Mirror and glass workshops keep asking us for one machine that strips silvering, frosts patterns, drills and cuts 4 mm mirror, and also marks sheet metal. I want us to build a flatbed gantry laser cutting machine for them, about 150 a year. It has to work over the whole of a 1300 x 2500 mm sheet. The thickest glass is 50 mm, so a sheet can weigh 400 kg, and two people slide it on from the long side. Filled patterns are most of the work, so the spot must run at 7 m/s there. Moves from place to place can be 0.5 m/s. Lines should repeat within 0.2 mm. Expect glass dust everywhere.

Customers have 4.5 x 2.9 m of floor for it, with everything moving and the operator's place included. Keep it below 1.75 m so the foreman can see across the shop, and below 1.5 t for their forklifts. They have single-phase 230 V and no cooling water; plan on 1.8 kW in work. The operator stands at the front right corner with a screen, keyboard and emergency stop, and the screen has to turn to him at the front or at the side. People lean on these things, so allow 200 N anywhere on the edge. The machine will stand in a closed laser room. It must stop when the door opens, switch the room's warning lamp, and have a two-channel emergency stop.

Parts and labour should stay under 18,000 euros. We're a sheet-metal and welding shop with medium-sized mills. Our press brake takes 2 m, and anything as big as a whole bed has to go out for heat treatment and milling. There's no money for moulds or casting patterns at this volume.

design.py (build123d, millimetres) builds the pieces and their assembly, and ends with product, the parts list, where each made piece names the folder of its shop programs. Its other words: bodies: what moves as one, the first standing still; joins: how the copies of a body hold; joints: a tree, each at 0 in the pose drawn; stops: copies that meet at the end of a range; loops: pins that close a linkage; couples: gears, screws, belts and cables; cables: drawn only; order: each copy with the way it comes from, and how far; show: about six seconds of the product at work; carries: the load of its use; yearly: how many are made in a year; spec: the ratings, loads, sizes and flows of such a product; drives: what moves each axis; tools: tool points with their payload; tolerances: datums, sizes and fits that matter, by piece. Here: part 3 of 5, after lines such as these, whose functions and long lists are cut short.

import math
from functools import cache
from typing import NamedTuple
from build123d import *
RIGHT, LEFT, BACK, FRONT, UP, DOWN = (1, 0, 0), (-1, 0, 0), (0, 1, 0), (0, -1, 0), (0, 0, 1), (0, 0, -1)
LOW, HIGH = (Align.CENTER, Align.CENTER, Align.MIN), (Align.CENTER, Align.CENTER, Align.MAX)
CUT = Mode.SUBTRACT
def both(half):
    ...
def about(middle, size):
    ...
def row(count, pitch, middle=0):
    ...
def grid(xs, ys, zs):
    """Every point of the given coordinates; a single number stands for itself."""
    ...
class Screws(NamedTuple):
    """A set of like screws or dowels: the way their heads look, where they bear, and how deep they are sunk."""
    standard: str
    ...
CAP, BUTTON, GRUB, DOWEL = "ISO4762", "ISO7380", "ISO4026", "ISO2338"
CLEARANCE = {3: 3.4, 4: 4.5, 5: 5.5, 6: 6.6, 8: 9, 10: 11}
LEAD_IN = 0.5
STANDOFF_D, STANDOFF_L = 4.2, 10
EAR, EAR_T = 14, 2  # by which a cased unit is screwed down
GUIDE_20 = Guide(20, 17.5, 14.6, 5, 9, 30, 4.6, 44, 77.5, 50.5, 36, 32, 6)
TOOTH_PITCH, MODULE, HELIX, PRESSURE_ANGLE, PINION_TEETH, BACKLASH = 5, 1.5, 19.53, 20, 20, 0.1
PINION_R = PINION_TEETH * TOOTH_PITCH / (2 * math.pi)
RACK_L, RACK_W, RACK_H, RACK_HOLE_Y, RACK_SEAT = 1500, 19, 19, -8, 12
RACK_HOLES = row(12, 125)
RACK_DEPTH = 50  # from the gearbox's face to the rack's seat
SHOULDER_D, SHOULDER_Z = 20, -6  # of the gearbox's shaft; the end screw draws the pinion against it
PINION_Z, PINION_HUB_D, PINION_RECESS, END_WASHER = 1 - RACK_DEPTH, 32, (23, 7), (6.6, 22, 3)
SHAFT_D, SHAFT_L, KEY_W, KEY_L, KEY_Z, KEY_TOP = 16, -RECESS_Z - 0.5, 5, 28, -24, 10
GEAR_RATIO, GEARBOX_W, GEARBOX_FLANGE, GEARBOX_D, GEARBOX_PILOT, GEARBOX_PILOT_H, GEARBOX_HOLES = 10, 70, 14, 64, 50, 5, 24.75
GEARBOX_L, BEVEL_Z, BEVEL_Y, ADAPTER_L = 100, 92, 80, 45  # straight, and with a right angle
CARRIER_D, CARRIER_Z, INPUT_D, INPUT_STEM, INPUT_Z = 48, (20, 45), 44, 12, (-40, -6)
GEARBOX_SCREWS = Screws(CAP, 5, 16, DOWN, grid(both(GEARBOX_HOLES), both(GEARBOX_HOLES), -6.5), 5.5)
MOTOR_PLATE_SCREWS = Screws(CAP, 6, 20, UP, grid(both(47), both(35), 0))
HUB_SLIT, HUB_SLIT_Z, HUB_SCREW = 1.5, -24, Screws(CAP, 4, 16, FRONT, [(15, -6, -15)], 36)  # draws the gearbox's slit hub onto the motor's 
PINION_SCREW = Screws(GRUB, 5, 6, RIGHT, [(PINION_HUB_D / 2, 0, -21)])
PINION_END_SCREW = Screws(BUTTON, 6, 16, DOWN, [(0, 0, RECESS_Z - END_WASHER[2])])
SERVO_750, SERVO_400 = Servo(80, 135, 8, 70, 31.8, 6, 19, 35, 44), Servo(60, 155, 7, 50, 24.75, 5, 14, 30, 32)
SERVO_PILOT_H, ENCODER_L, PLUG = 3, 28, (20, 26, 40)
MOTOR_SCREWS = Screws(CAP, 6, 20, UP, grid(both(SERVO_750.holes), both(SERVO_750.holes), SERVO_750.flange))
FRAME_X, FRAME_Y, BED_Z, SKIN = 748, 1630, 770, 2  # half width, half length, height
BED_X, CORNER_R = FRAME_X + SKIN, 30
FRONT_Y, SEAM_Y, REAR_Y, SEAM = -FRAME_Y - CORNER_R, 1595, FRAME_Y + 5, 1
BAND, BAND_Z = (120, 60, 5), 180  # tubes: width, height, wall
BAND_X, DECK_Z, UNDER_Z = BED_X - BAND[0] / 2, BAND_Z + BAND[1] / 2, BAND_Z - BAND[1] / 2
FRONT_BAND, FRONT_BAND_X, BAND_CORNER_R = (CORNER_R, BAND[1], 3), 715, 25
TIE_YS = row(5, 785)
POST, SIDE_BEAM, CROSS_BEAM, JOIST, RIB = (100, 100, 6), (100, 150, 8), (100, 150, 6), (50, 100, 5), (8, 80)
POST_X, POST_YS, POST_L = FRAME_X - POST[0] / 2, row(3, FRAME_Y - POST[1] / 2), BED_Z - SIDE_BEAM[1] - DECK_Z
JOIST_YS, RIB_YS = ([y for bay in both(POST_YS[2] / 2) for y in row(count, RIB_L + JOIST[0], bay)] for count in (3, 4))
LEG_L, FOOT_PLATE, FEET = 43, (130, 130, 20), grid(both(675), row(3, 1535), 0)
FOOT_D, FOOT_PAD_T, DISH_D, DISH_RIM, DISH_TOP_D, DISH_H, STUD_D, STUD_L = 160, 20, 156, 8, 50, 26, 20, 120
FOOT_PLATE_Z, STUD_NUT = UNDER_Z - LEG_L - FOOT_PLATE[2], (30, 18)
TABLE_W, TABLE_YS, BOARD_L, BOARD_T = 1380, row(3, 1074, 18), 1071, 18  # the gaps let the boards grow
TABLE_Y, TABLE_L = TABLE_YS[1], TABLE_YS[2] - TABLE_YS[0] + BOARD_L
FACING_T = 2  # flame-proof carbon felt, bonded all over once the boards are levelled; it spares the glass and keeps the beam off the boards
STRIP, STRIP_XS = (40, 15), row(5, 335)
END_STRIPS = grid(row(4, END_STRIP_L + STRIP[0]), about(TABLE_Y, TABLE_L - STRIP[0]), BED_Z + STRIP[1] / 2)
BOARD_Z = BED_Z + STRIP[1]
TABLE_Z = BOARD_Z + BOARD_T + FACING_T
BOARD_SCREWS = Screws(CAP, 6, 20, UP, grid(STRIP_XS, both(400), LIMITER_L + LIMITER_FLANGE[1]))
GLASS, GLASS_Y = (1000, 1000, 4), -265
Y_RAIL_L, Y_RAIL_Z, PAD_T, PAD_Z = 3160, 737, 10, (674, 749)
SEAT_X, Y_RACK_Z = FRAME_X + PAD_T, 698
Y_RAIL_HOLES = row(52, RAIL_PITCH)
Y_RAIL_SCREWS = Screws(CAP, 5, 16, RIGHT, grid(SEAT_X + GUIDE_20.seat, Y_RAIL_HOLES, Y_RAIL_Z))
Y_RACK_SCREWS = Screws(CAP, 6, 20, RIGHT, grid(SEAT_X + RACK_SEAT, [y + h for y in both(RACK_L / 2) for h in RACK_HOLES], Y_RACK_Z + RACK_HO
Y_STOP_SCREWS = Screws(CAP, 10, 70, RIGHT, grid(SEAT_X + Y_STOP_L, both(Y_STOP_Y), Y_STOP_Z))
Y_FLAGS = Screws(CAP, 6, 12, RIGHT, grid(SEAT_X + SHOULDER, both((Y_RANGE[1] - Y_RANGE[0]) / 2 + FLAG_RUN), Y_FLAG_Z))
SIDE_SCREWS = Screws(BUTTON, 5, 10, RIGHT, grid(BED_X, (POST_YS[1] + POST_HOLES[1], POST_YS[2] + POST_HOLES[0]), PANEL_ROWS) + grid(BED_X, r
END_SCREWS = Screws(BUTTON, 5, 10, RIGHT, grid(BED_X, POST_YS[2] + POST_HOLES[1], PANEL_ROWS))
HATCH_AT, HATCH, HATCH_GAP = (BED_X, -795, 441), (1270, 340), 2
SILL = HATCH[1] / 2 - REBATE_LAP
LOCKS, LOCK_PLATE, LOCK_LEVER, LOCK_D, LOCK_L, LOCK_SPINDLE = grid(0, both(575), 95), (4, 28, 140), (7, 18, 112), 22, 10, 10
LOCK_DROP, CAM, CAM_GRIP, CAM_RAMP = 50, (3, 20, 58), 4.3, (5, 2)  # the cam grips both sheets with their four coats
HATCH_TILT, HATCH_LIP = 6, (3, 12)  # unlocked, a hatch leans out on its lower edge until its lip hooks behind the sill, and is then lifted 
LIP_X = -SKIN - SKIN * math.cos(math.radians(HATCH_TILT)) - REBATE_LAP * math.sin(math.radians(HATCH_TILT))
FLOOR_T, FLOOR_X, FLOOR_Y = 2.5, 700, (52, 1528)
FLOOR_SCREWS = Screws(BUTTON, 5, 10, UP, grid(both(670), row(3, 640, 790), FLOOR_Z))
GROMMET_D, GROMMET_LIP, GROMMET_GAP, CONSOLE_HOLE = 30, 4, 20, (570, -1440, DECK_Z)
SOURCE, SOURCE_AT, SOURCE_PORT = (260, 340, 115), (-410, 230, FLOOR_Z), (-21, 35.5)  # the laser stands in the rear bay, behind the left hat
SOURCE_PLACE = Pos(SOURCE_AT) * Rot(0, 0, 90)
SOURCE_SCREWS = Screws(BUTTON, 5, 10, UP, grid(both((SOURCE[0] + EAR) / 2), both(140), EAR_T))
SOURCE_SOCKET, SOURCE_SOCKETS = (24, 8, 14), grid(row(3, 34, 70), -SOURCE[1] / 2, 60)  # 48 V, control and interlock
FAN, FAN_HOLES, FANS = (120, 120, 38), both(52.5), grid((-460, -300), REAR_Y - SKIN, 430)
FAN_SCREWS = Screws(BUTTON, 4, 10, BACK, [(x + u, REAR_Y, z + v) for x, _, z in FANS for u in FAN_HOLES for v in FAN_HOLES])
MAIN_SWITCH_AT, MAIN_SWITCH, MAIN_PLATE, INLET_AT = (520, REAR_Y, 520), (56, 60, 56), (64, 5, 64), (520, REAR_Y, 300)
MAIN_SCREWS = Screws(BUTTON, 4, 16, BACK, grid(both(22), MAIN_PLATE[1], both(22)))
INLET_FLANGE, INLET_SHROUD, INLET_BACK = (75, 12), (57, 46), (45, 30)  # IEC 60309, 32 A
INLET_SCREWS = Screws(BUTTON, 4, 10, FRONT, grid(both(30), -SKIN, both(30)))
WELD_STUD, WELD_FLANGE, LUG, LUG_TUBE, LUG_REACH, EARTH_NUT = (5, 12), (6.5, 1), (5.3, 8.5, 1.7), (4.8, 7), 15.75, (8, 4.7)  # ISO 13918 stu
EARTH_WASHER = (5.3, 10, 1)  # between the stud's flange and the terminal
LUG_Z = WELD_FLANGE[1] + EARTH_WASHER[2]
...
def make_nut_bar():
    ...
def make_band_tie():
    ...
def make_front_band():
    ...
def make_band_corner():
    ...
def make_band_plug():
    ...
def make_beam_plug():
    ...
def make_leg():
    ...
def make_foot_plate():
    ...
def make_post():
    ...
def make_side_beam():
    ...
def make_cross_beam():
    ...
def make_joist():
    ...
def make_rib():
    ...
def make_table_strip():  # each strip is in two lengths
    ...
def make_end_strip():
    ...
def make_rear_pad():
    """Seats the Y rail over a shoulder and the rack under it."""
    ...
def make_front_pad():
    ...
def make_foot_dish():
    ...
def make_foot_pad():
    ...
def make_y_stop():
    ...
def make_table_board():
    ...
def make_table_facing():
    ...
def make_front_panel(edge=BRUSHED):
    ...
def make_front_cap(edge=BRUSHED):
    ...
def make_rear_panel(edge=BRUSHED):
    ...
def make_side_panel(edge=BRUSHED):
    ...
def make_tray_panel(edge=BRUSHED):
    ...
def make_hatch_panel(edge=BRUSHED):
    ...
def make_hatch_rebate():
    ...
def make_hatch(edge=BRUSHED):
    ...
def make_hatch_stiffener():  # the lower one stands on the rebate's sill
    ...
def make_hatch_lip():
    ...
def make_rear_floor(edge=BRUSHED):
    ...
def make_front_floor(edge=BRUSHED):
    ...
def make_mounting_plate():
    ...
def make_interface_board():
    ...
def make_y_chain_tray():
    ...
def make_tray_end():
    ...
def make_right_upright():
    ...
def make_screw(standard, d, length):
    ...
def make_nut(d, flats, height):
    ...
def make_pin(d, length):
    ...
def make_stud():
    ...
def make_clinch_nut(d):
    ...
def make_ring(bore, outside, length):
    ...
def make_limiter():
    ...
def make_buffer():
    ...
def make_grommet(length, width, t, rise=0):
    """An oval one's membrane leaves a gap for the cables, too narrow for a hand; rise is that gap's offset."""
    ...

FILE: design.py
def rail_section(guide, play=0):
    w, waist, h = guide.width / 2 + play, guide.waist / 2 + play, guide.height
    half = [(w, 0), (w, 0.45 * h), (waist, 0.58 * h), (waist, 0.68 * h), (w, 0.8 * h), (w, 0.95 * h + play), (w - 0.05 * h, h + play)]
    return rounded(half + [(-y, z) for y, z in half[::-1]])


def make_rail(guide, length, holes):
    with BuildPart() as rail:
        prism(Plane.YZ, rail_section(guide), both(length / 2))
        clear(Screws(CAP, guide.screw, guide.height, UP, grid(holes, 0, guide.seat), guide.height))
    return rail.part


def block_threads(guide):
    return Screws(CAP, guide.screw, guide.deep, UP, grid(both(guide.along / 2), both(guide.across / 2), guide.top))


def sockets(screws, place=Location()):
    """Plain threads of a bought unit, as deep as the screws are long."""
    with Locations(*screws.seats(place)):
        Cylinder(screws.d / 2, screws.length, align=HIGH, mode=CUT)


def make_guide_block(guide):
    with BuildPart() as carriage:
        block(both(guide.steel_l / 2), both(guide.block_w / 2), (guide.gap, guide.top))
        block(both(guide.block_l / 2), both(guide.block_w / 2 - 0.7), (guide.gap, guide.top - 1.3))  # end caps with their wipers
        prism(Plane.YZ, rail_section(guide, 0.05), both(guide.block_l / 2), CUT)
        sockets(block_threads(guide))
    return carriage.part


def flank():
    """The tangent of the pressure angle in the wheel's plane."""
    return math.tan(math.radians(PRESSURE_ANGLE)) / math.cos(math.radians(HELIX))


def make_rack():
    """Its back lies on y = 0 and its seat on z = 0. At the pinion's middle plane a gap lies at every pitch."""
    line, slant, count = MODULE - RACK_H, math.tan(math.radians(HELIX)), RACK_L // TOOTH_PITCH // 2 + 2
    half, start = TOOTH_PITCH / 4 + BACKLASH / 4, -slant * (1 + RACK_W / 2)
    gap = [(-half - MODULE * flank(), line - MODULE), (-half + 1.25 * MODULE * flank(), line + 1.25 * MODULE)]
    teeth = [(start + k * TOOTH_PITCH + u, v) for k in range(-count, count + 1) for u, v in gap + [(-u, v) for u, v in gap[::-1]]]
    with BuildPart() as rack:
        extrude(Face(Wire.make_polygon([*teeth, (teeth[-1][0], 0), (teeth[0][0], 0)])), amount=RACK_W * math.hypot(1, slant), dir=Vector(slant, 0, 1).normalized())
        block(both(RACK_L / 2), (-2 * RACK_H, RACK_H), (-RACK_W, 2 * RACK_W), Mode.INTERSECT)
        clear(Screws(CAP, 6, RACK_W, UP, grid(RACK_HOLES, RACK_HOLE_Y, RACK_SEAT), RACK_W))
    return rack.part


def make_pinion():
    base, angle = PINION_R / math.hypot(1, flank()), math.atan(flank())
    involute = lambda r: math.tan(a := math.acos(min(base / r, 1))) - a
    half = lambda r: (TOOTH_PITCH / 4 - BACKLASH / 4) / PINION_R + math.tan(angle) - angle - involute(r)
    radii = [PINION_R + k * MODULE for k in (-1.25, -0.7, -0.35, 0, 0.5, 1)]
    twist = RACK_W * math.tan(math.radians(HELIX)) / PINION_R
    tooth = [(r, -half(r)) for r in radii] + [(r, half(r)) for r in radii[::-1]]
    turns = [math.pi / 2 + twist / 2 + 2 * math.pi * k / PINION_TEETH for k in range(PINION_TEETH)]
    wheel = Face(Wire.make_polygon([(r * math.cos(t + a), r * math.sin(t + a), PINION_Z) for t in turns for r, a in tooth]))
    with BuildPart() as pinion:
        add(Solid.extrude_linear_with_rotation(wheel, (0, 0, PINION_Z), (0, 0, RACK_W), -math.degrees(twist)))
        rod((0, 0, PINION_Z + RACK_W), UP, PINION_HUB_D - 5, 1)
        rod((0, 0, PINION_Z + RACK_W + 1), UP, PINION_HUB_D, SHOULDER_Z - PINION_Z - RACK_W - 1)
        rod((0, 0, PINION_Z), UP, *PINION_RECESS, CUT)
        rod((0, 0, 0), DOWN, SHAFT_D, RACK_DEPTH, CUT)
        block((0, KEY_TOP + 0.3), both(KEY_W / 2), (-RACK_DEPTH, 0), CUT)
        tap(PINION_SCREW, through=True)
    return pinion.part


def make_key():
    with BuildPart() as key:
        prism(Plane.YZ, slots([(0, KEY_Z)], KEY_L, KEY_W, 90), (KEY_TOP - KEY_W, KEY_TOP))
    return key.part


def motor_place(angled):
    return Pos(0, BEVEL_Y, BEVEL_Z) * Rot(-90, 0, 0) if angled else Pos(0, 0, GEARBOX_L)


def input_length(angled):
    return BEVEL_Y - SHAFT_D / 2 - 1 if angled else GEARBOX_L - CARRIER_Z[0] - 10


def output_shaft(angled, play=0, mode=Mode.ADD):
    rod((0, 0, -SHAFT_L), UP, SHAFT_D + play, SHAFT_L + (BEVEL_Z + SHAFT_D if angled else CARRIER_Z[1]) + play, mode)
    rod((0, 0, SHOULDER_Z), UP, SHOULDER_D + play, CARRIER_Z[0] - SHOULDER_Z, mode)
    rod((0, 0, CARRIER_Z[0] - play), UP, CARRIER_D + play, CARRIER_Z[1] - CARRIER_Z[0] + 2 * play, mode)

def make_gearbox_housing(angled):
    half, motor = GEARBOX_W / 2, SERVO_750
    with BuildPart() as housing:
        prism(Plane.XY, oblong(both(half), both(half), 6), (0, GEARBOX_FLANGE))
        Cylinder(GEARBOX_PILOT / 2 - 0.01, GEARBOX_PILOT_H, align=HIGH)
        Cylinder(GEARBOX_D / 2, BEVEL_Z - half, align=LOW)
        if angled:
            block(both(half), both(half), about(BEVEL_Z, GEARBOX_W))
        with Locations(motor_place(angled)):
            Box(motor.width, motor.width, ADAPTER_L, align=HIGH)
            Cylinder(motor.pilot / 2, SERVO_PILOT_H + 1, align=HIGH, mode=CUT)
            Cylinder(INPUT_D / 2 + 0.05, 0.1 - INPUT_Z[0], align=HIGH, mode=CUT)
            Cylinder(INPUT_STEM / 2 + 0.05, input_length(angled) + 2, align=HIGH, mode=CUT)
        output_shaft(angled, 0.1, CUT)
        sockets(GEARBOX_SCREWS._replace(length=19))
        sockets(MOTOR_SCREWS._replace(length=23), motor_place(angled))
        clear(HUB_SCREW._replace(length=1), motor_place(angled))
    return housing.part


def make_gearbox_output(angled):
    with BuildPart() as output:
        output_shaft(angled)
        chamfer(output.edges().sort_by(Axis.Z)[0], LEAD_IN)
        add(make_key(), mode=CUT)
        sockets(PINION_END_SCREW._replace(length=19))
        if not angled:
            rod((0, 0, GEARBOX_L), DOWN, INPUT_STEM + 0.2, input_length(angled) + 1, CUT)  # the sun runs between the planets
    return output.part


def make_gearbox_input(angled):
    """The sun pinion's shaft, with the clamp hub that takes the motor's shaft."""
    with BuildPart() as hub:
        rod((0, 0, INPUT_Z[1]), DOWN, INPUT_D, INPUT_Z[1] - INPUT_Z[0])
        rod((0, 0, INPUT_Z[1]), DOWN, INPUT_STEM, input_length(angled) + INPUT_Z[1])
        rod((0, 0, 0), DOWN, SERVO_750.shaft_d, SERVO_750.shaft_l + 1, CUT)
        block((0, INPUT_D), both(HUB_SLIT / 2), (HUB_SLIT_Z, 0), CUT)
        block((0, INPUT_D), both(INPUT_D), about(HUB_SLIT_Z, HUB_SLIT), CUT)
        clear(HUB_SCREW._replace(length=6))
        tap(HUB_SCREW, through=True)
    return hub.part


def rotor_body(servo, play=0, mode=Mode.ADD):
    rod((0, 0, -servo.shaft_l), UP, servo.shaft_d + play / 10, servo.shaft_l + servo.length - 12 + play, mode)
    rod((0, 0, 24 - play / 10), UP, servo.rotor_d + play, 66 + play / 5, mode)


def make_servo_stator(servo):
    """Case with winding, bearings, encoder cap and plug."""
    half, body = servo.width / 2, servo.length - ENCODER_L
    with BuildPart() as stator:
        prism(Plane.XY, oblong(both(half), both(half), 5), (0, body))
        with Locations(*grid(both(half), both(half), servo.flange)):
            Box(*[2 * (half - servo.holes + servo.screw + 0.5)] * 2, body, align=LOW, mode=CUT)  # room for the screws' key
        Cylinder(half - 4, servo.length, align=LOW)
        Cylinder(servo.pilot / 2 - 0.01, SERVO_PILOT_H, align=HIGH)
        block((half - 6, half + PLUG[0]), both(PLUG[1] / 2), (body - PLUG[2], body))
        clear(Screws(CAP, servo.screw, servo.flange, UP, grid(both(servo.holes), both(servo.holes), servo.flange)))
        rotor_body(servo, 1, CUT)
    return stator.part


def flat_on(d, span):
    block((d / 2 - SHAFT_FLAT, d), both(d), span, CUT)


def make_servo_rotor(servo, flat=False):
    with BuildPart() as rotor:
        rotor_body(servo)
        chamfer(rotor.edges().sort_by(Axis.Z)[0], LEAD_IN)
        if flat:
            flat_on(servo.shaft_d, (-servo.shaft_l, -SERVO_PILOT_H - 1))
    return rotor.part


def make_ball_screw():
    with BuildPart() as screw:
        Cylinder(SCREW_D / 2, THREAD_L, align=HIGH)
        Cylinder(TAIL_D / 2, THREAD_L + TAIL_L, align=HIGH)
        Cylinder(JOURNAL_D / 2, JOURNAL_L, align=LOW)
        Cylinder(DRIVE_END_D / 2, JOURNAL_L + DRIVE_END_L, align=LOW)
        ends = screw.edges().filter_by(GeomType.CIRCLE).sort_by(Axis.Z)
        chamfer([ends[0], ends[-1]], LEAD_IN)
        flat_on(DRIVE_END_D, (JOURNAL_L + 1, JOURNAL_L + DRIVE_END_L))
    return screw.part


def make_ball_nut():
    with BuildPart() as nut:
        Cylinder(NUT_FLANGE / 2, NUT_FLANGE_T, align=HIGH)
        Box(NUT_FLANGE, NUT_FLATS, NUT_FLANGE_T, align=HIGH, mode=Mode.INTERSECT)
        Cylinder(NUT_D / 2 - 0.01, NUT_L - NUT_FLANGE_T, align=LOW)
        clear(NUT_SCREWS, shifted((0, SCREW_Y, SADDLE_Z[0])))
        with PolarLocations(math.hypot(NUT_HOLES, NUT_HOLES), 2):
            Hole(CLEARANCE[NUT_SCREWS.d] / 2)
        Hole(SCREW_D / 2)
    return nut.part


def make_inner_ring(size):
    return make_ring(size[0], size[1], size[3])


def make_outer_ring(size):
    return make_ring(size[1] + 0.1, size[2], size[3])


def pulley_screw(bore):
    return Screws(GRUB, 4, 6, RIGHT, [(bore / 2 - SHAFT_FLAT + 6, 0, PULLEY_HUB_L / 2)])


def make_pulley(bore):
    face = PULLEY_HUB_L + PULLEY_FLANGE_T
    with BuildPart() as pulley:
        with BuildSketch(Plane.XY.offset(face)):
            Circle(PULLEY_R - BELT_LAND)
            with PolarLocations(PULLEY_R - BELT_SUNK, PULLEY_TEETH):
                Circle(BELT_TOOTH + 0.15, mode=CUT)
        extrude(amount=PULLEY_FACE)
        Cylinder(PULLEY_HUB_D / 2, PULLEY_HUB_L, align=LOW)
        for z in (PULLEY_HUB_L, face + PULLEY_FACE):
            rod((0, 0, z), UP, PULLEY_FLANGE_D, PULLEY_FLANGE_T)
        Hole(bore / 2)
        tap(pulley_screw(bore))
    return pulley.part


def make_belt():
    r, teeth = PULLEY_R - BELT_SUNK, []
    for k in range(BELT_TEETH):
        back, s = divmod(k * BELT_PITCH, BELT_TEETH * BELT_PITCH / 2)
        turn = max(s - BELT_SPAN, 0) / PULLEY_R
        x, y = r * math.cos(turn), min(s, BELT_SPAN) + r * math.sin(turn)
        teeth.append((-x, BELT_SPAN - y) if back else (x, y))
    with BuildPart() as belt:
        with BuildSketch():
            with Locations((0, BELT_SPAN / 2)):
                SlotCenterToCenter(BELT_SPAN, 2 * (PULLEY_R + BELT_BACK), rotation=90)
                SlotCenterToCenter(BELT_SPAN, 2 * (PULLEY_R - BELT_LAND), rotation=90, mode=CUT)
            with Locations(*teeth):
                Circle(BELT_TOOTH)
        extrude(amount=BELT_W / 2, both=True)
    return belt.part


def side_plates(outline, outside, pins):
    """A link's two side plates, with pins on their inner faces."""
    for side, way in ((1, LEFT), (-1, RIGHT)):
        prism(Plane.YZ, outline, sorted((side * outside, side * (outside - CHAIN_SIDE))))
        for y in pins:
            rod((side * outside, y, 0), way, CHAIN_PIN, 2 * CHAIN_SIDE)


def make_chain_link(chain, inner):
    """From its first pin along y. The outer links' pins snap into the inner links' holes."""
    outside, middle, pins = chain.width / 2 - inner * (CHAIN_SIDE + CHAIN_PLAY), chain.pitch / 2, (0, chain.pitch)
    with BuildPart() as link:
        side_plates(slots([(middle, 0)], chain.pitch + CHAIN_H, CHAIN_H), outside, () if inner else pins)
        for z in both((CHAIN_H - CHAIN_BAR) / 2):
            block(both(outside), about(middle, chain.pitch - CHAIN_GAP), about(z, CHAIN_BAR))
        if not inner:
            block(both(outside), about(middle, DIVIDER[0]), both(DIVIDER[1] / 2))
        for y in pins if inner else ():
            rod((-outside, y, 0), RIGHT, CHAIN_PIN + 2 * CHAIN_PLAY, chain.width, CUT)
    return link.part


def make_chain_end(chain):
    half = CHAIN_H / 2
    with BuildPart() as end:
        side_plates(rounded([(-ANCHOR_L, -half), (half, -half, half - 1), (half, half, half - 1), (-ANCHOR_L, half)]), chain.width / 2, [0])
        block(both(chain.width / 2), (-ANCHOR_L, -half - 2), (-ANCHOR_DROP, ANCHOR_T - ANCHOR_DROP))
        clear(CHAIN_SCREWS)
    return end.part


def make_cable_clamp(chain, lanes):
    """Clips between an end bracket's cheeks, and grips each cable in a rubber seat of its own."""
    with BuildPart() as clamp:
        Box(chain.width - 2 * CHAIN_SIDE, CABLE_CLAMP_T, 2 * (ANCHOR_DROP - ANCHOR_T))
        for name, (x, z) in lanes.items():
            rod((x, -CABLE_CLAMP_T / 2, z), BACK, CABLE_D[name], CABLE_CLAMP_T, CUT)
    return clamp.part


def make_conduit_clip():
    r = CONDUIT_D / 2
    with BuildPart() as clip:
        rod((-CLIP_W / 2, 0, 0), RIGHT, 2 * (r + CLIP_T), CLIP_W)
        block(both(CLIP_W / 2), (-r - CLIP_T, -r), (-CLIP_TAB - CLIP_W / 2, 0))
        rod((-CLIP_W / 2, 0, 0), RIGHT, CONDUIT_D, CLIP_W, CUT)
        clear(CLIP_SCREW, shifted(CLIP_AT))
    return clip.part


def make_lens_barrel():
    (low, rim), lip, seat, top = LENS_Z, LENS_GLASS_D / 2 - LENS_LIP, SCANNER_Z[0], SCANNER_Z[0] + LENS_THREAD_L
    with BuildPart() as barrel:
        turned([(lip, low), (LENS_RIM_D / 2, low), (LENS_RIM_D / 2, rim - 4), (LENS_D / 2, rim), (LENS_D / 2, seat), (LENS_THREAD / 2, seat), (LENS_THREAD / 2, top), (lip, top)])
        add(make_lens_glass(), mode=CUT)
    return barrel.part


def make_lens_glass():
    with BuildPart() as glass:
        rod((0, 0, LENS_Z[0] + LENS_LIP), UP, LENS_GLASS_D, BASE_T - LENS_Z[0])
    return glass.part


def make_scan_head():
    """The sealed case with both galvanometers' stators and their drivers. The field lens screws into its underside."""
    (x, y, top), (out, w, h), low = MIRROR_ROOM, SCANNER_SOCKET, SCANNER_Z[0]
    under, over = about(SCANNER_SOCKET_Z, h)
    with BuildPart() as case:
        prism(Plane.XY, oblong(SCANNER_X, SCANNER_Y, 4), SCANNER_Z)
        prism(Plane.YZ, rounded([(1.5 - w / 2, under, 2), (w / 2 - 1.5, under, 2), (w / 2, over, 2), (-w / 2, over, 2)]), (SCANNER_X[1], SCANNER_X[1] + out))
        rod((0, 0, low), UP, LENS_THREAD, LENS_THREAD_L + 2, CUT)
        block(x, y, (low, top), CUT)
        rod((0, *BEAM_AXIS), RIGHT, SCANNER_ENTRY_D, SCANNER_X[1], CUT)
        with Locations(*GALVOS):
            Cylinder(GALVO_SHAFT / 2 + 0.05, GALVO_L + 0.1, align=LOW, mode=CUT)
        sockets(SCANNER_SCREWS._replace(length=28))
        sockets(SCANNER_DOWELS._replace(length=SCANNER_DOWEL_DEPTH))
        prism(Plane.YZ, slots([SCANNER_DOWELS.points[1][1:]], SCANNER_SLOT, SCANNER_DOWELS.d), (BULKHEAD_X[1] - SCANNER_DOWEL_DEPTH, SCANNER_X[1]), CUT)
    return case.part


def make_galvo_mirror(size):
    """The rotor, with the quartz mirror whose face lies on its axis."""
    w, t, length = size
    with BuildPart() as rotor:
        block(both(w / 2), (0, t), both(length / 2))
        rod((0, 0, length / 2 - 1), UP, GALVO_SHAFT, GALVO_L - length / 2 + 1)
    return rotor.part


def make_isolator():
    """The fibre laser's output head, from the end where the beam leaves."""
    length = ISOLATOR_X[1] - ISOLATOR_X[0]
    with BuildPart() as isolator:
        Cylinder(ISOLATOR_D / 2, length, align=LOW)
        Cylinder(BOOT[0] / 2, length + BOOT[1], align=LOW)
        Cylinder(EXPANDER_THREAD[0] / 2, EXPANDER_THREAD[1] + 2, align=LOW, mode=CUT)
    return isolator.part


def make_expander():
    with BuildPart() as expander:
        Cylinder(EXPANDER_D / 2, EXPANDER_L, align=HIGH)
        Cylinder(EXPANDER_THREAD[0] / 2, EXPANDER_THREAD[1], align=LOW)
        Hole(7)
    return expander.part


def cased(size, ears, screws):
    """A case on a base plate whose ears stand out along x or y."""
    w, h, d = size
    Box(w, h, d, align=LOW)
    Box(w + 2 * EAR * ears[0], h + 2 * EAR * ears[1], EAR_T, align=LOW)
    clear(screws)


def make_unit(name):
    """A drive, supply or controller, with its vents and the sockets on its face."""
    w, h, d = size = UNITS[name][0]
    with BuildPart() as unit:
        cased(size, (0, 1), UNIT_SCREWS._replace(points=grid(0, both((h + EAR) / 2), EAR_T)))
        with Locations(*grid(row(int(w // 14), 12), h / 4, d)):
            Box(4, h / 3, 4, mode=CUT)
        with Locations(*grid(row(int(w // 40), 38), -h / 4, d)):
            Box(30, 14, 8, align=LOW)
    return unit.part


def make_laser_source():
    w, length, h = SOURCE
    with BuildPart() as source:
        cased(SOURCE, (1, 0), SOURCE_SCREWS)
        for x in row(3, 82):
            rod((x, length / 2, h / 2), FRONT, 74, 4, CUT)  # fan grilles
        rod((SOURCE_PORT[0], -length / 2, SOURCE_PORT[1]), FRONT, *BOOT)
        with Locations(*SOURCE_SOCKETS):
            Box(*SOURCE_SOCKET, align=(Align.CENTER, Align.MAX, Align.CENTER))
    return source.part


def make_din_rail():
    with BuildPart() as rail:
        block(both(DIN_L / 2), both(DIN_WEB / 2), (0, DIN_H))
        block(both(DIN_L / 2), both(DIN_W / 2), (DIN_H - DIN_T, DIN_H))
        block(both(DIN_L / 2), both(DIN_WEB / 2 - DIN_T), (DIN_T, DIN_H), CUT)
        clear(DIN_SCREWS, shifted(DIN_AT))
    return rail.part


def make_din_unit(name):
    w, h, d = DIN_UNITS[name][0]
    with BuildPart() as unit:
        block(both(w / 2), both(h / 2), (DIN_H - 3 * DIN_T, 0.7 * d))
        block(both(w / 2), both(h / 4), (DIN_H, d))
        block(both(w / 2), both(DIN_W / 2), (DIN_H - DIN_T, DIN_H), CUT)  # its foot hooks behind the rail's lips
        block(both(w / 2), both(DIN_W / 2 - 0.6), (0, DIN_H), CUT)
        with Locations(*grid(row(int(w // 11), 11), both(0.38 * h), 0.7 * d)):
            Cylinder(3, 8, mode=CUT)  # terminal screws
    return unit.part


def make_fan():
    w, _, d = FAN
    with BuildPart() as fan:
        Box(w, w, d, align=LOW)
        Hole(w / 2 - 2)
        Cylinder(w / 4.5, d - 4, align=LOW)
        with Locations((0, 0, d / 2)):
            with PolarLocations(0.33 * w, 5):
                Box(0.26 * w, 0.28 * w, 1.5, rotation=(40, 0, 0))
        Box(w, 5, 3, align=LOW)
        Box(5, w, 3, align=LOW)
        sockets(Screws(BUTTON, FAN_SCREWS.d, 12, DOWN, grid(FAN_HOLES, FAN_HOLES, 0)))
    return fan.part


def make_main_switch():
    w, d, h = MAIN_SWITCH
    with BuildPart() as switch:
        block(both(w / 2), (-SKIN - d, -SKIN), both(h / 2))
        sockets(MAIN_SCREWS._replace(length=19))
    return switch.part


def make_inlet():
    (w, t), (d, length) = INLET_FLANGE, INLET_SHROUD
    with BuildPart() as inlet:
        prism(Plane.XZ, oblong(both(w / 2), both(w / 2), 6), (0, t))
        rod((0, 0, 0), FRONT, *INLET_BACK)
        rod((0, t, 0), BACK, d, length)
        rod((0, t, 0), BACK, d - 6, length, CUT)
        for x, z, pin in ((-13, 7.5, 6), (13, 7.5, 6), (0, -15, 8)):
            rod((x, t, z), BACK, pin, length - 2)
        sockets(INLET_SCREWS._replace(length=12))
    return inlet.part


def make_interlock_shell():
    with BuildPart() as shell:
        with BuildSketch(Plane.XY.offset(-INTERLOCK_BACK)):
            Circle(INTERLOCK_REAR / 2)
        extrude(amount=INTERLOCK_BACK)
        with BuildSketch(Plane.XY.offset(-INTERLOCK_FT)):
            Circle(INTERLOCK_FLANGE / 2)
        extrude(amount=INTERLOCK_FT)
        with BuildSketch():
            Circle(INTERLOCK_THREAD / 2)
        extrude(amount=INTERLOCK_FRONT)
        chamfer(shell.faces().sort_by(Axis.Z)[-1].edges(), 0.4)
        Cylinder(INTERLOCK_INSIDE / 2, 3 * INTERLOCK_L, mode=Mode.SUBTRACT)
        with Locations((0, INTERLOCK_INSIDE / 2, 0)):  # the slot for the plug's key
            Box(2.2, 1.2, INTERLOCK_FRONT + 1, align=(Align.CENTER, Align.CENTER, Align.MIN), mode=Mode.SUBTRACT)
    return shell.part


def make_interlock_insert():
    with BuildPart() as insert:
        with Locations((0, 0, -INTERLOCK_BACK)):
            Cylinder(INTERLOCK_INSIDE / 2 - 0.03, INTERLOCK_BACK + 1, align=(Align.CENTER, Align.CENTER, Align.MIN))
        with PolarLocations(INTERLOCK_PC / 2, INTERLOCK_RING, start_angle=90 + 180 / INTERLOCK_RING):
            Cylinder(INTERLOCK_PIND / 2 + 0.03, 3 * INTERLOCK_L, mode=Mode.SUBTRACT)
        if INTERLOCK_MID:
            Cylinder(INTERLOCK_PIND / 2 + 0.03, 3 * INTERLOCK_L, mode=Mode.SUBTRACT)
    return insert.part


def make_interlock_pins():
    with BuildPart() as pins:
        with BuildSketch(Plane.XY.offset(-INTERLOCK_BACK - INTERLOCK_CUP)) as ends:
            with PolarLocations(INTERLOCK_PC / 2, INTERLOCK_RING, start_angle=90 + 180 / INTERLOCK_RING):
                Circle(INTERLOCK_PIND / 2)
            if INTERLOCK_MID:
                Circle(INTERLOCK_PIND / 2)
        extrude(amount=INTERLOCK_L - 2)
        chamfer(pins.faces().group_by(Axis.Z)[-1].edges(), 0.2 * INTERLOCK_PIND)
        with BuildSketch(Plane.XY.offset(-INTERLOCK_BACK - INTERLOCK_CUP)):  # hollow ends for the solder
            with PolarLocations(INTERLOCK_PC / 2, INTERLOCK_RING, start_angle=90 + 180 / INTERLOCK_RING):
                Circle(0.32 * INTERLOCK_PIND)
            if INTERLOCK_MID:
                Circle(0.32 * INTERLOCK_PIND)
        extrude(amount=INTERLOCK_CUP - 0.5, mode=Mode.SUBTRACT)
    return pins.part


def make_interlock_nut():
    with BuildPart() as nut:
        with BuildSketch(Plane.XY.offset(2)):
            RegularPolygon(INTERLOCK_NUT / 2, 6, major_radius=False)
            Circle(INTERLOCK_THREAD / 2 + 0.04, mode=Mode.SUBTRACT)
        extrude(amount=INTERLOCK_NUTT)
    return nut.part


def make_weld_stud():
    with BuildPart() as stud:
        for size in (WELD_STUD, WELD_FLANGE):
            rod((0, 0, 0), UP, *size)
    return stud.part


def make_earth_lug():
    (hole, width, t), (d, length) = LUG, LUG_TUBE
    with BuildPart() as lug:
        Cylinder(width / 2, t, align=LOW)
        block((0, LUG_REACH - length + 1), both(d / 3), (0, t))
        rod((LUG_REACH, 0, d / 2), LEFT, d, length)
        Hole(hole / 2)
    return lug.part


def make_main_knob():
    w, t, h = MAIN_PLATE
    with BuildPart() as knob:
        block(both(w / 2), (0, t), both(h / 2))
        rod((0, -SKIN, 0), BACK, 8, SKIN)
        rod((0, t, 0), BACK, 38, 8)
        block(both(6), (t, t + 26), both(22))
        clear(MAIN_SCREWS)
    return knob.part


def make_lock_body():
    t, w, h = LOCK_PLATE
    with BuildPart() as body:
        prism(Plane.YZ, oblong(both(w / 2), about(-LOCK_DROP, h), 8), (0, t))
        rod((0, 0, 0), LEFT, LOCK_D, LOCK_L)
        rod((t, 0, 0), LEFT, LOCK_SPINDLE + 0.1, t + LOCK_L, CUT)
    return body.part


def make_lock_lever():
    (t, w, h), face = LOCK_LEVER, LOCK_PLATE[0] + 0.1
    with BuildPart() as lever:
        prism(Plane.YZ, slots([(0, 5 - LOCK_DROP)], h, w, 90), (face, face + t))
        rod((face, 0, 0), LEFT, LOCK_SPINDLE, face + LOCK_L + CAM[0] + 0.1)
    return lever.part


def make_lock_cam():
    (t, w, reach), (ramp, rise), face = CAM, CAM_RAMP, -LOCK_L - 0.1
    nose = [(face, w / 2), (-CAM_GRIP - rise, w / 2), (-CAM_GRIP, w / 2 - ramp)]
    with BuildPart() as cam:
        block((face - t, face), (-w / 2, reach), both(w / 2))
        prism(Plane.XZ, rounded(nose + [(x, -z) for x, z in nose[::-1]]), (reach - 10, reach))
        rod((face, 0, 0), LEFT, LOCK_SPINDLE, t, CUT)
    return cam.part


def make_push_button():
    with BuildPart() as button:
        Cylinder(BUTTON_BEZEL / 2, 3, align=LOW)
        Cylinder(BUTTON_D / 2 - 3, 5, align=LOW)
        Cylinder(BUTTON_D / 2, GLAND_THREAD_L, align=HIGH)
        Cylinder(BUTTON_D / 2 - 2, BUTTON_L, align=HIGH)
    return button.part


def make_key_switch():
    w, t, h = KEY_BOW
    with BuildPart() as switch:
        rod((0, 0, 0), UP, *KEY_BEZEL)
        block(both(w / 6), both(t / 2), (0, KEY_BEZEL[1] + h))
        prism(Plane.XZ, oblong(both(w / 2), about(KEY_BEZEL[1] + h, h), 7), both(t / 2))
        Cylinder(BUTTON_D / 2, GLAND_THREAD_L, align=HIGH)
        Cylinder(BUTTON_D / 2 - 2, BUTTON_L, align=HIGH)
    return switch.part


def make_lamp_bezel():
    with BuildPart() as bezel:
        Cylinder(LAMP_HEAD / 2, LAMP_HEADH, align=(Align.CENTER, Align.CENTER, Align.MIN))
        chamfer(bezel.edges().group_by(Axis.Z)[-1], 0.35 * LAMP_HEADH)
        Cylinder(LAMP_D / 2, LAMP_BARREL, align=(Align.CENTER, Align.CENTER, Align.MAX))
        chamfer(bezel.edges().group_by(Axis.Z)[0], 0.4)
        with Locations((0, 0, LAMP_HEADH)):
            Cylinder(LAMP_LENS / 2, LAMP_HEADH + 2, align=(Align.CENTER, Align.CENTER, Align.MAX), mode=Mode.SUBTRACT)
    return bezel.part


def make_lamp_lens():
    with BuildPart() as lens:
        with Locations((0, 0, -2)):
            Cylinder(LAMP_LENS / 2 - 0.03, LAMP_HEADH + LAMP_DOME + 2, align=(Align.CENTER, Align.CENTER, Align.MIN))
        fillet(lens.edges().group_by(Axis.Z)[-1], 0.95 * LAMP_DOME)
    return lens.part


def make_lamp_nut():
    with BuildPart() as nut:
        with BuildSketch(Plane.XY.offset(-LAMP_PANEL - LAMP_NUT)):
            RegularPolygon(LAMP_AF / 2, 6, major_radius=False)
            Circle(LAMP_D / 2 + 0.03, mode=Mode.SUBTRACT)
        extrude(amount=LAMP_NUT)
    return nut.part


def make_lamp_leads():
    with BuildPart() as leads:
        with Locations((-LAMP_D / 5, 0, -LAMP_BARREL), (LAMP_D / 5, 0, -LAMP_BARREL)):
            Cylinder(LAMP_WIRE / 2, 15, align=(Align.CENTER, Align.CENTER, Align.MAX))
    return leads.part


def make_stop_body():
    with BuildPart() as body:
        Cylinder(STOP_COLLAR[0] / 2, STOP_COLLAR[1], align=LOW)
        Cylinder(BUTTON_D / 2, GLAND_THREAD_L, align=HIGH)
    return body.part


def make_stop_head():
    with BuildPart() as head:
        rod((0, 0, STOP_RISE), DOWN, *STOP_HEAD)
        fillet(head.edges().sort_by(Axis.Z)[-1], STOP_HEAD[1] / 2)
        rod((0, 0, STOP_COLLAR[1]), UP, BUTTON_D - 4, STOP_HEAD[1])
    return head.part


def make_stop_contacts():
    with BuildPart() as contacts:
        block(both(STOP_COLLAR[0] / 2), both(STOP_COLLAR[0] / 2), (-GLAND_THREAD_L - 6, -GLAND_THREAD_L))
        block(both(10), both(19), (-STOP_DEEP, -GLAND_THREAD_L - 6))
    return contacts.part


def make_monitor():
    (w, t, h), (hub_w, hub_t, hub_h) = MONITOR, MONITOR_HUB
    with BuildPart() as monitor:
        prism(Plane.XZ, oblong(both(w / 2), (0, h), 4), (0, t))
        prism(Plane.XZ, oblong(both(hub_w / 2), about(h / 2, hub_h), 20), (t, hub_t))
        block(both(w / 2 - BEZEL), (0, 1), (BEZEL, h - BEZEL), CUT)
        sockets(VESA_SCREWS._replace(length=14))
    return monitor.part


def make_keyboard():
    w, d, h = KEYBOARD
    with BuildPart() as keyboard:
        prism(Plane.XY, oblong(both(w / 2), both(d / 2), 6), (0, h))
        with Locations(*grid(row(15, KEY_PITCH), row(6, KEY_PITCH), h)):
            Box(KEY_PITCH - 3, KEY_PITCH - 3, 4, align=LOW)
    return keyboard.part


def make_mouse():
    w, d, h = MOUSE
    with BuildPart() as mouse:
        prism(Plane.XY, slots([(0, 0)], d, w, 90), (0, h))
        fillet(mouse.edges().group_by(Axis.Z)[-1], 0.75 * h)
    return mouse.part


# ---- Places
def facing(at, way, place=Location()):
    """Stands a piece at a point with its z along way."""
    return place * Location(Plane(at, z_dir=way))


DRIVES = [*Y_DRIVES, X_DRIVE]
HUBS = [drive * motor_place(drive is not X_DRIVE) for drive in DRIVES]
MOTORS = [hub * Rot(0, 0, turn) for hub, turn in zip(HUBS, (0, 180, 180))]
HATCHES = [side * Pos(HATCH_AT) for side in SIDES]
LOCK_PLACES = [hatch * Pos(at) for hatch in HATCHES for at in LOCKS]
Y_STOPS = [seat for side in SIDES for seat in Y_STOP_SCREWS.seats(side)]
HOUSINGS = [CARRIAGE * Pos(0, 0, z) for z in (TOP_HOUSING_Z, LOW_HOUSING_Z)]
BALL_SCREW = CARRIAGE * Pos(0, SCREW_Y, SCREW_Z)
PULLEYS = [CARRIAGE * Pos(0, SCREW_Y, PULLEY_Z), CARRIAGE * Pos(0, SCREW_Y + BELT_SPAN, PULLEY_Z) * Rot(0, 0, PULLEY_TURN)]
CLAMPS = [HEAD * Pos(x, *BEAM_AXIS) for x in CLAMP_XS]
SWIVELS = [ARM, TRAY]
Y_LINKS, X_LINKS = ([place * link for link in chain.links()] for chain, place in ((Y_CHAIN, Pos(Y_CHAIN_AT)), (X_CHAIN, X_CHAIN_PLACE)))
ELBOW = ARM * Pos(POST_REACH, 0, 0)
ON_FRONT = Plane.XZ.location
SWITCHES = [facing(Y_SWITCH_AT, RIGHT, UPRIGHTS[0]), facing((-Y_SWITCH_AT[0], *Y_SWITCH_AT[1:]), LEFT, UPRIGHTS[1]), CARRIAGE * Pos(X_SWITCH_AT), facing(Z_SWITCH_AT, BACK, CARRIAGE)]
SWITCH_SEATS = [PLATE_T - Y_SWITCH_AT[0], PLATE_T - Y_SWITCH_AT[0], SHELF_Z[1] - X_SWITCH_AT[2], PLATE_T - Z_SWITCH_AT[1]]
HEAD_GLAND = facing((HEAD_X[1], *BEAM_AXIS), RIGHT, HEAD)
BONDS = [BRIDGE * BEAM_BOND, CARRIAGE * SHELF_BOND]
HATCH_PIVOTS = [hatch * Pos(-SKIN, 0, -HATCH[1] / 2) for hatch in HATCHES]
Y_CLAMPS, X_CLAMPS = ([end * Pos(0, CABLE_CLAMP_Y, 0) * Rot(turn, 0, 0) for end, turn in zip(ends, (0, 180))] for ends in (Y_CHAIN_ENDS, X_CHAIN_ENDS))


def at_each(screws, *places):
    return [(screws, place) for place in places]


def on_uprights(screws):
    return list(zip((screws, screws.mirrored()), UPRIGHTS))


HERE = Location()
# Every screw on bridge, carriage and head, every set screw and the bearing's lock nut is set with thread lock, named so or not
FASTENERS = {  # name: its sets, each with the place of its datum
    "Floor screw": at_each(FLOOR_SCREWS, *SIDES),
    "Mounting plate screw": at_each(MOUNT_SCREWS, MOUNT),
    "Unit screw": [(UNIT_SCREWS, MOUNT), (DIN_SCREWS, MOUNT)],
    "Earth screw": at_each(EARTH_SCREW, MOUNT),
    "Inlet screw": at_each(INLET_SCREWS, Pos(INLET_AT)),
    "Board screw": at_each(PCB_SCREWS, MOUNT),
    "Source screw": at_each(SOURCE_SCREWS, SOURCE_PLACE),
    "Bonding screw, thread lock": at_each(BOND_SCREW, *BONDS),
    "Side panel screw": [(screws, side) for side in SIDES for screws in (SIDE_SCREWS, flipped(SIDE_SCREWS))],
    "End panel screw": [(screws, side) for side in SIDES for screws in (END_SCREWS, END_SCREWS.mirrored())],
    "Fan screw": at_each(FAN_SCREWS, HERE),
    "Main switch screw": at_each(MAIN_SCREWS, Pos(MAIN_SWITCH_AT)),
    "Chain tray screw, thread lock": [(Y_TRAY_SCREWS, HERE), (X_TRAY_SCREWS, BRIDGE), (PAN_SCREWS, BRIDGE)],
    "Chain screw, thread lock": at_each(CHAIN_SCREWS, *Y_CHAIN_ENDS, *X_CHAIN_ENDS),
    "Table screw": at_each(BOARD_SCREWS, *[Pos(0, y, BOARD_Z) for y in TABLE_YS]),
    "Y rail screw": at_each(Y_RAIL_SCREWS, *SIDES),
    "Rack screw": [*at_each(Y_RACK_SCREWS, *SIDES), (X_RACK_SCREWS, BRIDGE)],
    "Y stop screw": at_each(Y_STOP_SCREWS, *SIDES),
    "Flag screw": [*at_each(Y_FLAGS, *SIDES), (X_FLAGS, BRIDGE)],

    "Guide block screw": [*on_uprights(Y_BLOCK_SCREWS), (X_BLOCK_SCREWS, CARRIAGE)],
    "Beam screw": on_uprights(BEAM_SCREWS),
    "Buffer arm screw": on_uprights(BUFFER_ARM_SCREWS),
    "Cover screw, thread lock": [*on_uprights(COVER_FRONT_SCREWS), *on_uprights(COVER_REAR_SCREWS)],
    "Chain arm screw, thread lock": at_each(CHAIN_ARM_SCREWS, UPRIGHTS[0]),
    "X rail screw": at_each(X_RAIL_SCREWS, BRIDGE),
    "X stop screw": at_each(X_STOP_SCREWS, *[BRIDGE * place for place in X_STOPS]),
    "Gearbox screw": at_each(GEARBOX_SCREWS, *DRIVES),
    "Motor plate screw": at_each(MOTOR_PLATE_SCREWS, *DRIVES),
    "Motor screw": at_each(MOTOR_SCREWS, *MOTORS),
    "Hub screw": at_each(HUB_SCREW, *HUBS),
    "Pinion set screw": at_each(PINION_SCREW, *DRIVES),
    "Pinion end screw, thread lock": at_each(PINION_END_SCREW, *DRIVES),
    "Jack screw": on_uprights(JACK_SCREW),
    "Shelf screw": at_each(SHELF_SCREWS, CARRIAGE),
    "Apron screw, thread lock": at_each(APRON_SCREWS, CARRIAGE),
    "Z rail screw": at_each(Z_RAIL_SCREWS, CARRIAGE),
    "Housing screw": at_each(HOUSING_SCREWS, *HOUSINGS),
    "Retainer screw": at_each(RETAINER_SCREWS, HOUSINGS[0]),
    "Guard screw, thread lock": at_each(STRIP_SCREWS, *HOUSINGS),
    "Pulley set screw": [(pulley_screw(bore), place) for bore, place in zip((DRIVE_END_D, SERVO_400.shaft_d), PULLEYS)],
    "Z motor screw": at_each(Z_MOTOR_SCREWS, Z_MOTOR),
    "Bracket screw": at_each(BRACKET_SCREWS, CARRIAGE),
    "Column screw, thread lock": [(COLUMN_SCREWS, CARRIAGE), (COLUMN_SCREWS.mirrored(), CARRIAGE), (HOOD_SCREW, CARRIAGE)],
    "Duct screw, thread lock": at_each(DUCT_SCREWS, CARRIAGE),
    "Clip screw, thread lock": at_each(CLIP_SCREW, CARRIAGE),
    "Slide screw": at_each(SLIDE_SCREWS, CARRIAGE),
    "Ball nut screw": at_each(NUT_SCREWS, CARRIAGE),
    "Head shelf screw": at_each(HEAD_SHELF_SCREWS, HEAD),
    "Head base screw": at_each(BASE_SCREWS, HEAD),
    "End plate screw": [(screws, HEAD) for screws in END_PLATE_SCREWS],
    "Scanner screw": at_each(SCANNER_SCREWS, HEAD),
    "Bulkhead screw": at_each(BULKHEAD_SCREWS, HEAD),
    "Locating dowel": [(SHELF_DOWELS, CARRIAGE), (Z_RAIL_PINS, CARRIAGE), (HEAD_SHELF_DOWELS, HEAD), (BASE_DOWELS, HEAD), (BULKHEAD_DOWELS, HEAD), *at_each(SADDLE_DOWEL, *CLAMPS), (SCANNER_DOWELS, HEAD)],
    "Head screw, thread lock": at_each(HEAD_COVER_SCREWS, HEAD),
    "Head lid screw, thread lock": at_each(HEAD_LID_SCREWS, HEAD),
    "Pointer set screw": at_each(POINTER_SCREW, HEAD),
    "Isolator cap screw": at_each(CLAMP_SCREWS, *CLAMPS),
    "Isolator saddle screw": at_each(SADDLE_SCREWS, *CLAMPS),
    "Wall plate screw": at_each(WALL_SCREWS, ARM),
    "Friction screw": at_each(FRICTION_SCREW, *SWIVELS),
    "Handle screw, thread lock": at_each(HANDLE_SCREWS, *[TRAY * Pos(at) for at in HANDLES]),
    "Box lid screw": at_each(LID_SCREWS, TRAY),
    "Monitor screw": at_each(VESA_SCREWS, TRAY * MONITOR_PLACE)}


def screwed(name):
    return [seat * make_screw(*screws[:3]) for screws, place in FASTENERS[name] for seat in screws.seats(place)]


def doweled(name):
    return [seat * Pos(0, 0, -dowels.length) * make_pin(*dowels[1:3]) for dowels, place in FASTENERS[name] for seat in dowels.seats(place)]


def placed(piece, places):
    return [(Pos(place) if isinstance(place, tuple) else place) * piece for place in places]


def behind(screws, depth, *places):
    """The places of clinch nuts, on the far face of their sheet."""
    return [seat * Pos(0, 0, -depth) * Rot(180, 0, 0) for place in places for seat in screws.seats(place)]


def units(name):
    return placed(make_unit(name), [MOUNT * Pos(at) for at in UNITS[name][1]])


def on_din_rail(name):
    return MOUNT * Pos(DIN_AT) * Pos(DIN_UNITS[name][1], 0, 0) * make_din_unit(name)


if __name__ == "__main__":
    assembly = Compound(children=[
        *placed(make_foot_pad(), FEET),  # Foot pad
        *placed(make_foot_dish(), [Pos(at) * Pos(0, 0, FOOT_PAD_T) for at in FEET]),  # Foot dish
        *placed(make_stud(), [Pos(at) * Pos(0, 0, FOOT_PAD_T + 2 + STUD_L) for at in FEET]),  # Foot stud
        *placed(make_nut(STUD_D, *STUD_NUT), [Pos(at) * Pos(0, 0, z) for z in (FOOT_PLATE_Z - STUD_NUT[1], FOOT_PAD_T + DISH_H) for at in FEET]),  # Foot nut
        *placed(make_foot_plate(), [Pos(at) * Pos(0, 0, FOOT_PLATE_Z) for at in FEET]),  # Foot plate
        *placed(make_leg(), [Pos(at) * Pos(0, 0, UNDER_Z - LEG_L / 2) for at in FEET]),  # Leg
        Pos(BAND_X, 0, BAND_Z) * make_console_band(),  # Console band-1
        SIDES[1] * Pos(BAND_X, 0, BAND_Z) * make_side_band(),  # Side band-1
        Pos(NUT_BAR_AT) * make_nut_bar(),  # Console nut bar-1
        *placed(make_band_tie(), grid(0, TIE_YS, BAND_Z)),  # Band tie
        Pos(0, FRONT_Y + FRONT_BAND[0] / 2, BAND_Z) * make_front_band(),  # Front band-1
        *placed(make_band_corner(), [Pos(BED_X, FRONT_Y, BAND_Z), Pos(-BED_X, FRONT_Y, BAND_Z) * Rot(0, 180, 0)]),  # Band corner
        *placed(make_band_plug(), grid((BAND_X, -BAND_X), FRAME_Y, BAND_Z)),  # Band plug
        *placed(make_post(), [side * Pos(POST_X, y, DECK_Z) for side in SIDES for y in POST_YS]),  # Post
        *placed(make_side_beam(), [side * Pos(POST_X, 0, BED_Z - SIDE_BEAM[1] / 2) for side in SIDES]),  # Side beam
        *placed(make_beam_plug(), grid((POST_X, -POST_X), FRAME_Y, BED_Z - SIDE_BEAM[1] / 2)),  # Beam plug
        *placed(make_cross_beam(), grid(0, POST_YS, BED_Z - CROSS_BEAM[1] / 2)),  # Cross beam
        *placed(make_joist(), grid(0, JOIST_YS, BED_Z - JOIST[1] / 2)),  # Joist
        *placed(make_rib(), grid(STRIP_XS[1:-1], RIB_YS, BED_Z - RIB[1] / 2)),  # Rib
        *placed(make_table_strip(), [Pos(x, TABLE_Y, BOARD_Z) * side for side in SIDES for x in STRIP_XS]),  # Table strip
        *placed(make_end_strip(), END_STRIPS),  # End strip
        *placed(make_rear_pad(), [side * Pos(FRAME_X, 0, Y_RAIL_Z) for side in SIDES]),  # Rail pad
        *placed(make_front_pad(), [side * Pos(FRAME_X, 0, Y_RAIL_Z) for side in SIDES]),  # Mirrored rail pad
        *placed(make_table_board(), grid(0, TABLE_YS, BOARD_Z)),  # Table board
        *placed(make_limiter(), [seat for y in TABLE_YS for seat in BOARD_SCREWS.seats(Pos(0, y, BOARD_Z))]),  # Table sleeve
        Pos(0, TABLE_Y, TABLE_Z - FACING_T / 2) * make_table_facing(),  # Table facing-1
        Pos(0, GLASS_Y, TABLE_Z + GLASS[2] / 2) * make_bar(*GLASS),  # Glass sheet-1
        *placed(make_rail(GUIDE_20, Y_RAIL_L, Y_RAIL_HOLES), [side * Pos(SEAT_X, 0, Y_RAIL_Z) * Plane.YZ.location for side in SIDES]),  # Y rail
        *placed(make_rack(), [side * Pos(SEAT_X, y, Y_RACK_Z) * Plane.YZ.location for side in SIDES for y in both(RACK_L / 2)] + [BRIDGE * Pos(0, X_RACK_Y, BEAM_H / 2)]),  # Rack
        *placed(make_y_stop(), Y_STOPS),  # Y stop
        *placed(make_buffer(), [facing((side * x, y, z), way, upright) for side, upright in zip((1, -1), UPRIGHTS) for (x, y, z), way in Y_BUFFERS]
                + [facing((-X_STOP_POST[0], 0, X_BUFFER_Z), LEFT, BRIDGE * stop) for stop in X_STOPS]
                + [facing((Z_BUFFER_X, SCREW_Y, way[2] * HOUSING[2] / 2), way, housing) for way, housing in zip((DOWN, UP), HOUSINGS)]),  # Rubber buffer
        make_front_panel(),  # Front panel-1
        Pos(0, FRONT_Y, BED_Z) * make_front_cap(),  # Front cap-1
        make_rear_panel(),  # Rear panel-1
        SIDES[1] * make_side_panel(),  # Side panel-1
        make_tray_panel(),  # Tray panel-1
        *placed(make_hatch_panel(), SIDES),  # Hatch panel
        *placed(make_hatch_rebate(), HATCHES),  # Hatch rebate
        *placed(make_hatch(), HATCHES),  # Hatch
        *placed(make_hatch_stiffener(), [hatch * Rot(turn, 0, 0) * Pos(-SKIN, 0, play - SILL) * Rot(0, 0, 90) for hatch in HATCHES for turn, play in ((0, 0), (180, 1))]),  # Hatch stiffener
        *placed(make_hatch_lip(), [hatch * Pos(LIP_X - HATCH_LIP[0] / 2, 0, -SILL - HATCH_LIP[1] / 2) for hatch in HATCHES]),  # Hatch lip
        *placed(make_lock_body(), LOCK_PLACES),  # Lock body
        *placed(make_nut(LOCK_D, LOCK_D + 4, 4), [facing((-SKIN, 0, 0), LEFT, lock) for lock in LOCK_PLACES]),  # Lock nut
        *placed(make_lock_lever(), LOCK_PLACES),  # Lock lever
        *placed(make_lock_cam(), [lock * Rot(turn, 0, 0) for lock, turn in zip(LOCK_PLACES, (180, 0, 180, 0))]),  # Lock cam
        make_y_chain_tray(),  # Y chain tray-1
        make_tray_end(),  # Y tray end-1
        *placed(make_clinch_nut(5), behind(Y_TRAY_SCREWS, TROUGH_LEG[0] + SKIN, HERE) + behind(MOUNT_SCREWS, MOUNT_T + FLOOR_T, MOUNT) + behind(CLIP_SCREW, CLIP_T + COVER_T, CARRIAGE)
                + behind(SOURCE_SCREWS, EAR_T + FLOOR_T, SOURCE_PLACE)),  # Clinch nut
        *placed(make_clinch_nut(4), behind(CHAIN_SCREWS, ANCHOR_T + DUCT_T, *Y_CHAIN_ENDS, *X_CHAIN_ENDS)),  # Chain clinch nut
        Pos(CABLE_SLOT_AT) * Plane.YZ.location * make_grommet(*CABLE_SLOT, SKIN),  # Panel grommet-1
        *placed(make_chain_end(Y_CHAIN), Y_CHAIN_ENDS),  # Y chain end
        *placed(make_cable_clamp(Y_CHAIN, Y_LANES), Y_CLAMPS),  # Y cable clamp
        *placed(make_chain_link(Y_CHAIN, True), Y_LINKS[::2]),  # Y chain inner link
        *placed(make_chain_link(Y_CHAIN, False), Y_LINKS[1::2]),  # Y chain outer link
        make_front_floor(),  # Front floor-1
        make_rear_floor(),  # Rear floor-1
        SOURCE_PLACE * make_laser_source(),  # Laser source-1
        Pos(CONSOLE_HOLE) * make_grommet(GROMMET_D, GROMMET_D, FLOOR_T),  # Floor grommet-1
        MOUNT * make_mounting_plate(),  # Mounting plate-1
        *units("Servo drive"),  # Servo drive
        *units("Marking controller"),  # Marking controller
        *units("Line filter"),  # Line filter
        *units("Computer"),  # Computer
        *units("Laser supply"),  # Laser supply
        *units("Control supply"),  # Control supply
        *units("Scanner supply"),  # Scanner supply
        MOUNT * Pos(DIN_AT) * make_din_rail(),  # DIN rail-1
        on_din_rail("Circuit breaker"),  # Circuit breaker-1
        on_din_rail("Contactor"),  # Contactor-1
        on_din_rail("Safety relay"),  # Safety relay-1
        on_din_rail("Terminal row"),  # Terminal row-1
        *placed(make_ring(PCB_SCREWS.d, STANDOFF_D, STANDOFF_L), [MOUNT * Pos(x, y, -MOUNT_T) for x, y, _ in PCB_SCREWS.points]),  # Standoff
        MOUNT * Pos(PCB_AT) * make_interface_board(),  # Interface board-1
        *placed(make_fan(), [Pos(at) * ON_FRONT for at in FANS]),  # Fan
        Pos(MAIN_SWITCH_AT) * make_main_switch(),  # Main switch-1
        Pos(MAIN_SWITCH_AT) * make_main_knob(),  # Main switch knob-1
        Pos(INLET_AT) * make_inlet(),  # Mains inlet socket-1
        facing(INTERLOCK_AT, BACK) * make_interlock_shell(),  # Interlock socket shell-1
        facing(INTERLOCK_AT, BACK) * make_interlock_insert(),  # Interlock socket insert-1
        facing(INTERLOCK_AT, BACK) * make_interlock_pins(),  # Interlock socket pins-1
        facing(INTERLOCK_AT, BACK) * make_interlock_nut(),  # Interlock socket nut-1
        facing(KEY_SWITCH_AT, BACK) * make_key_switch(),  # Key switch-1
        *placed(make_weld_stud(), EARTH_STUDS),  # Earth stud
        *placed(make_ring(*EARTH_WASHER), [stud * Pos(0, 0, WELD_FLANGE[1]) for stud in EARTH_STUDS]),  # Earth washer
        *placed(make_earth_lug(), [stud * Pos(0, 0, LUG_Z) for stud in EARTH_STUDS] + BONDS),  # Earth lug
        *placed(make_nut(WELD_STUD[0], *EARTH_NUT), [stud * Pos(0, 0, LUG_Z + LUG[2]) for stud in EARTH_STUDS]),  # Earth nut

        *placed(make_guide_block(GUIDE_20), [Pos(side * SEAT_X, BEAM_Y + y, Y_RAIL_Z) * turn * Plane.YZ.location for side, turn in zip((1, -1), SIDES) for y in Y_BLOCK_YS]),  # Y block
        UPRIGHTS[0] * make_right_upright(),  # Right upright-1
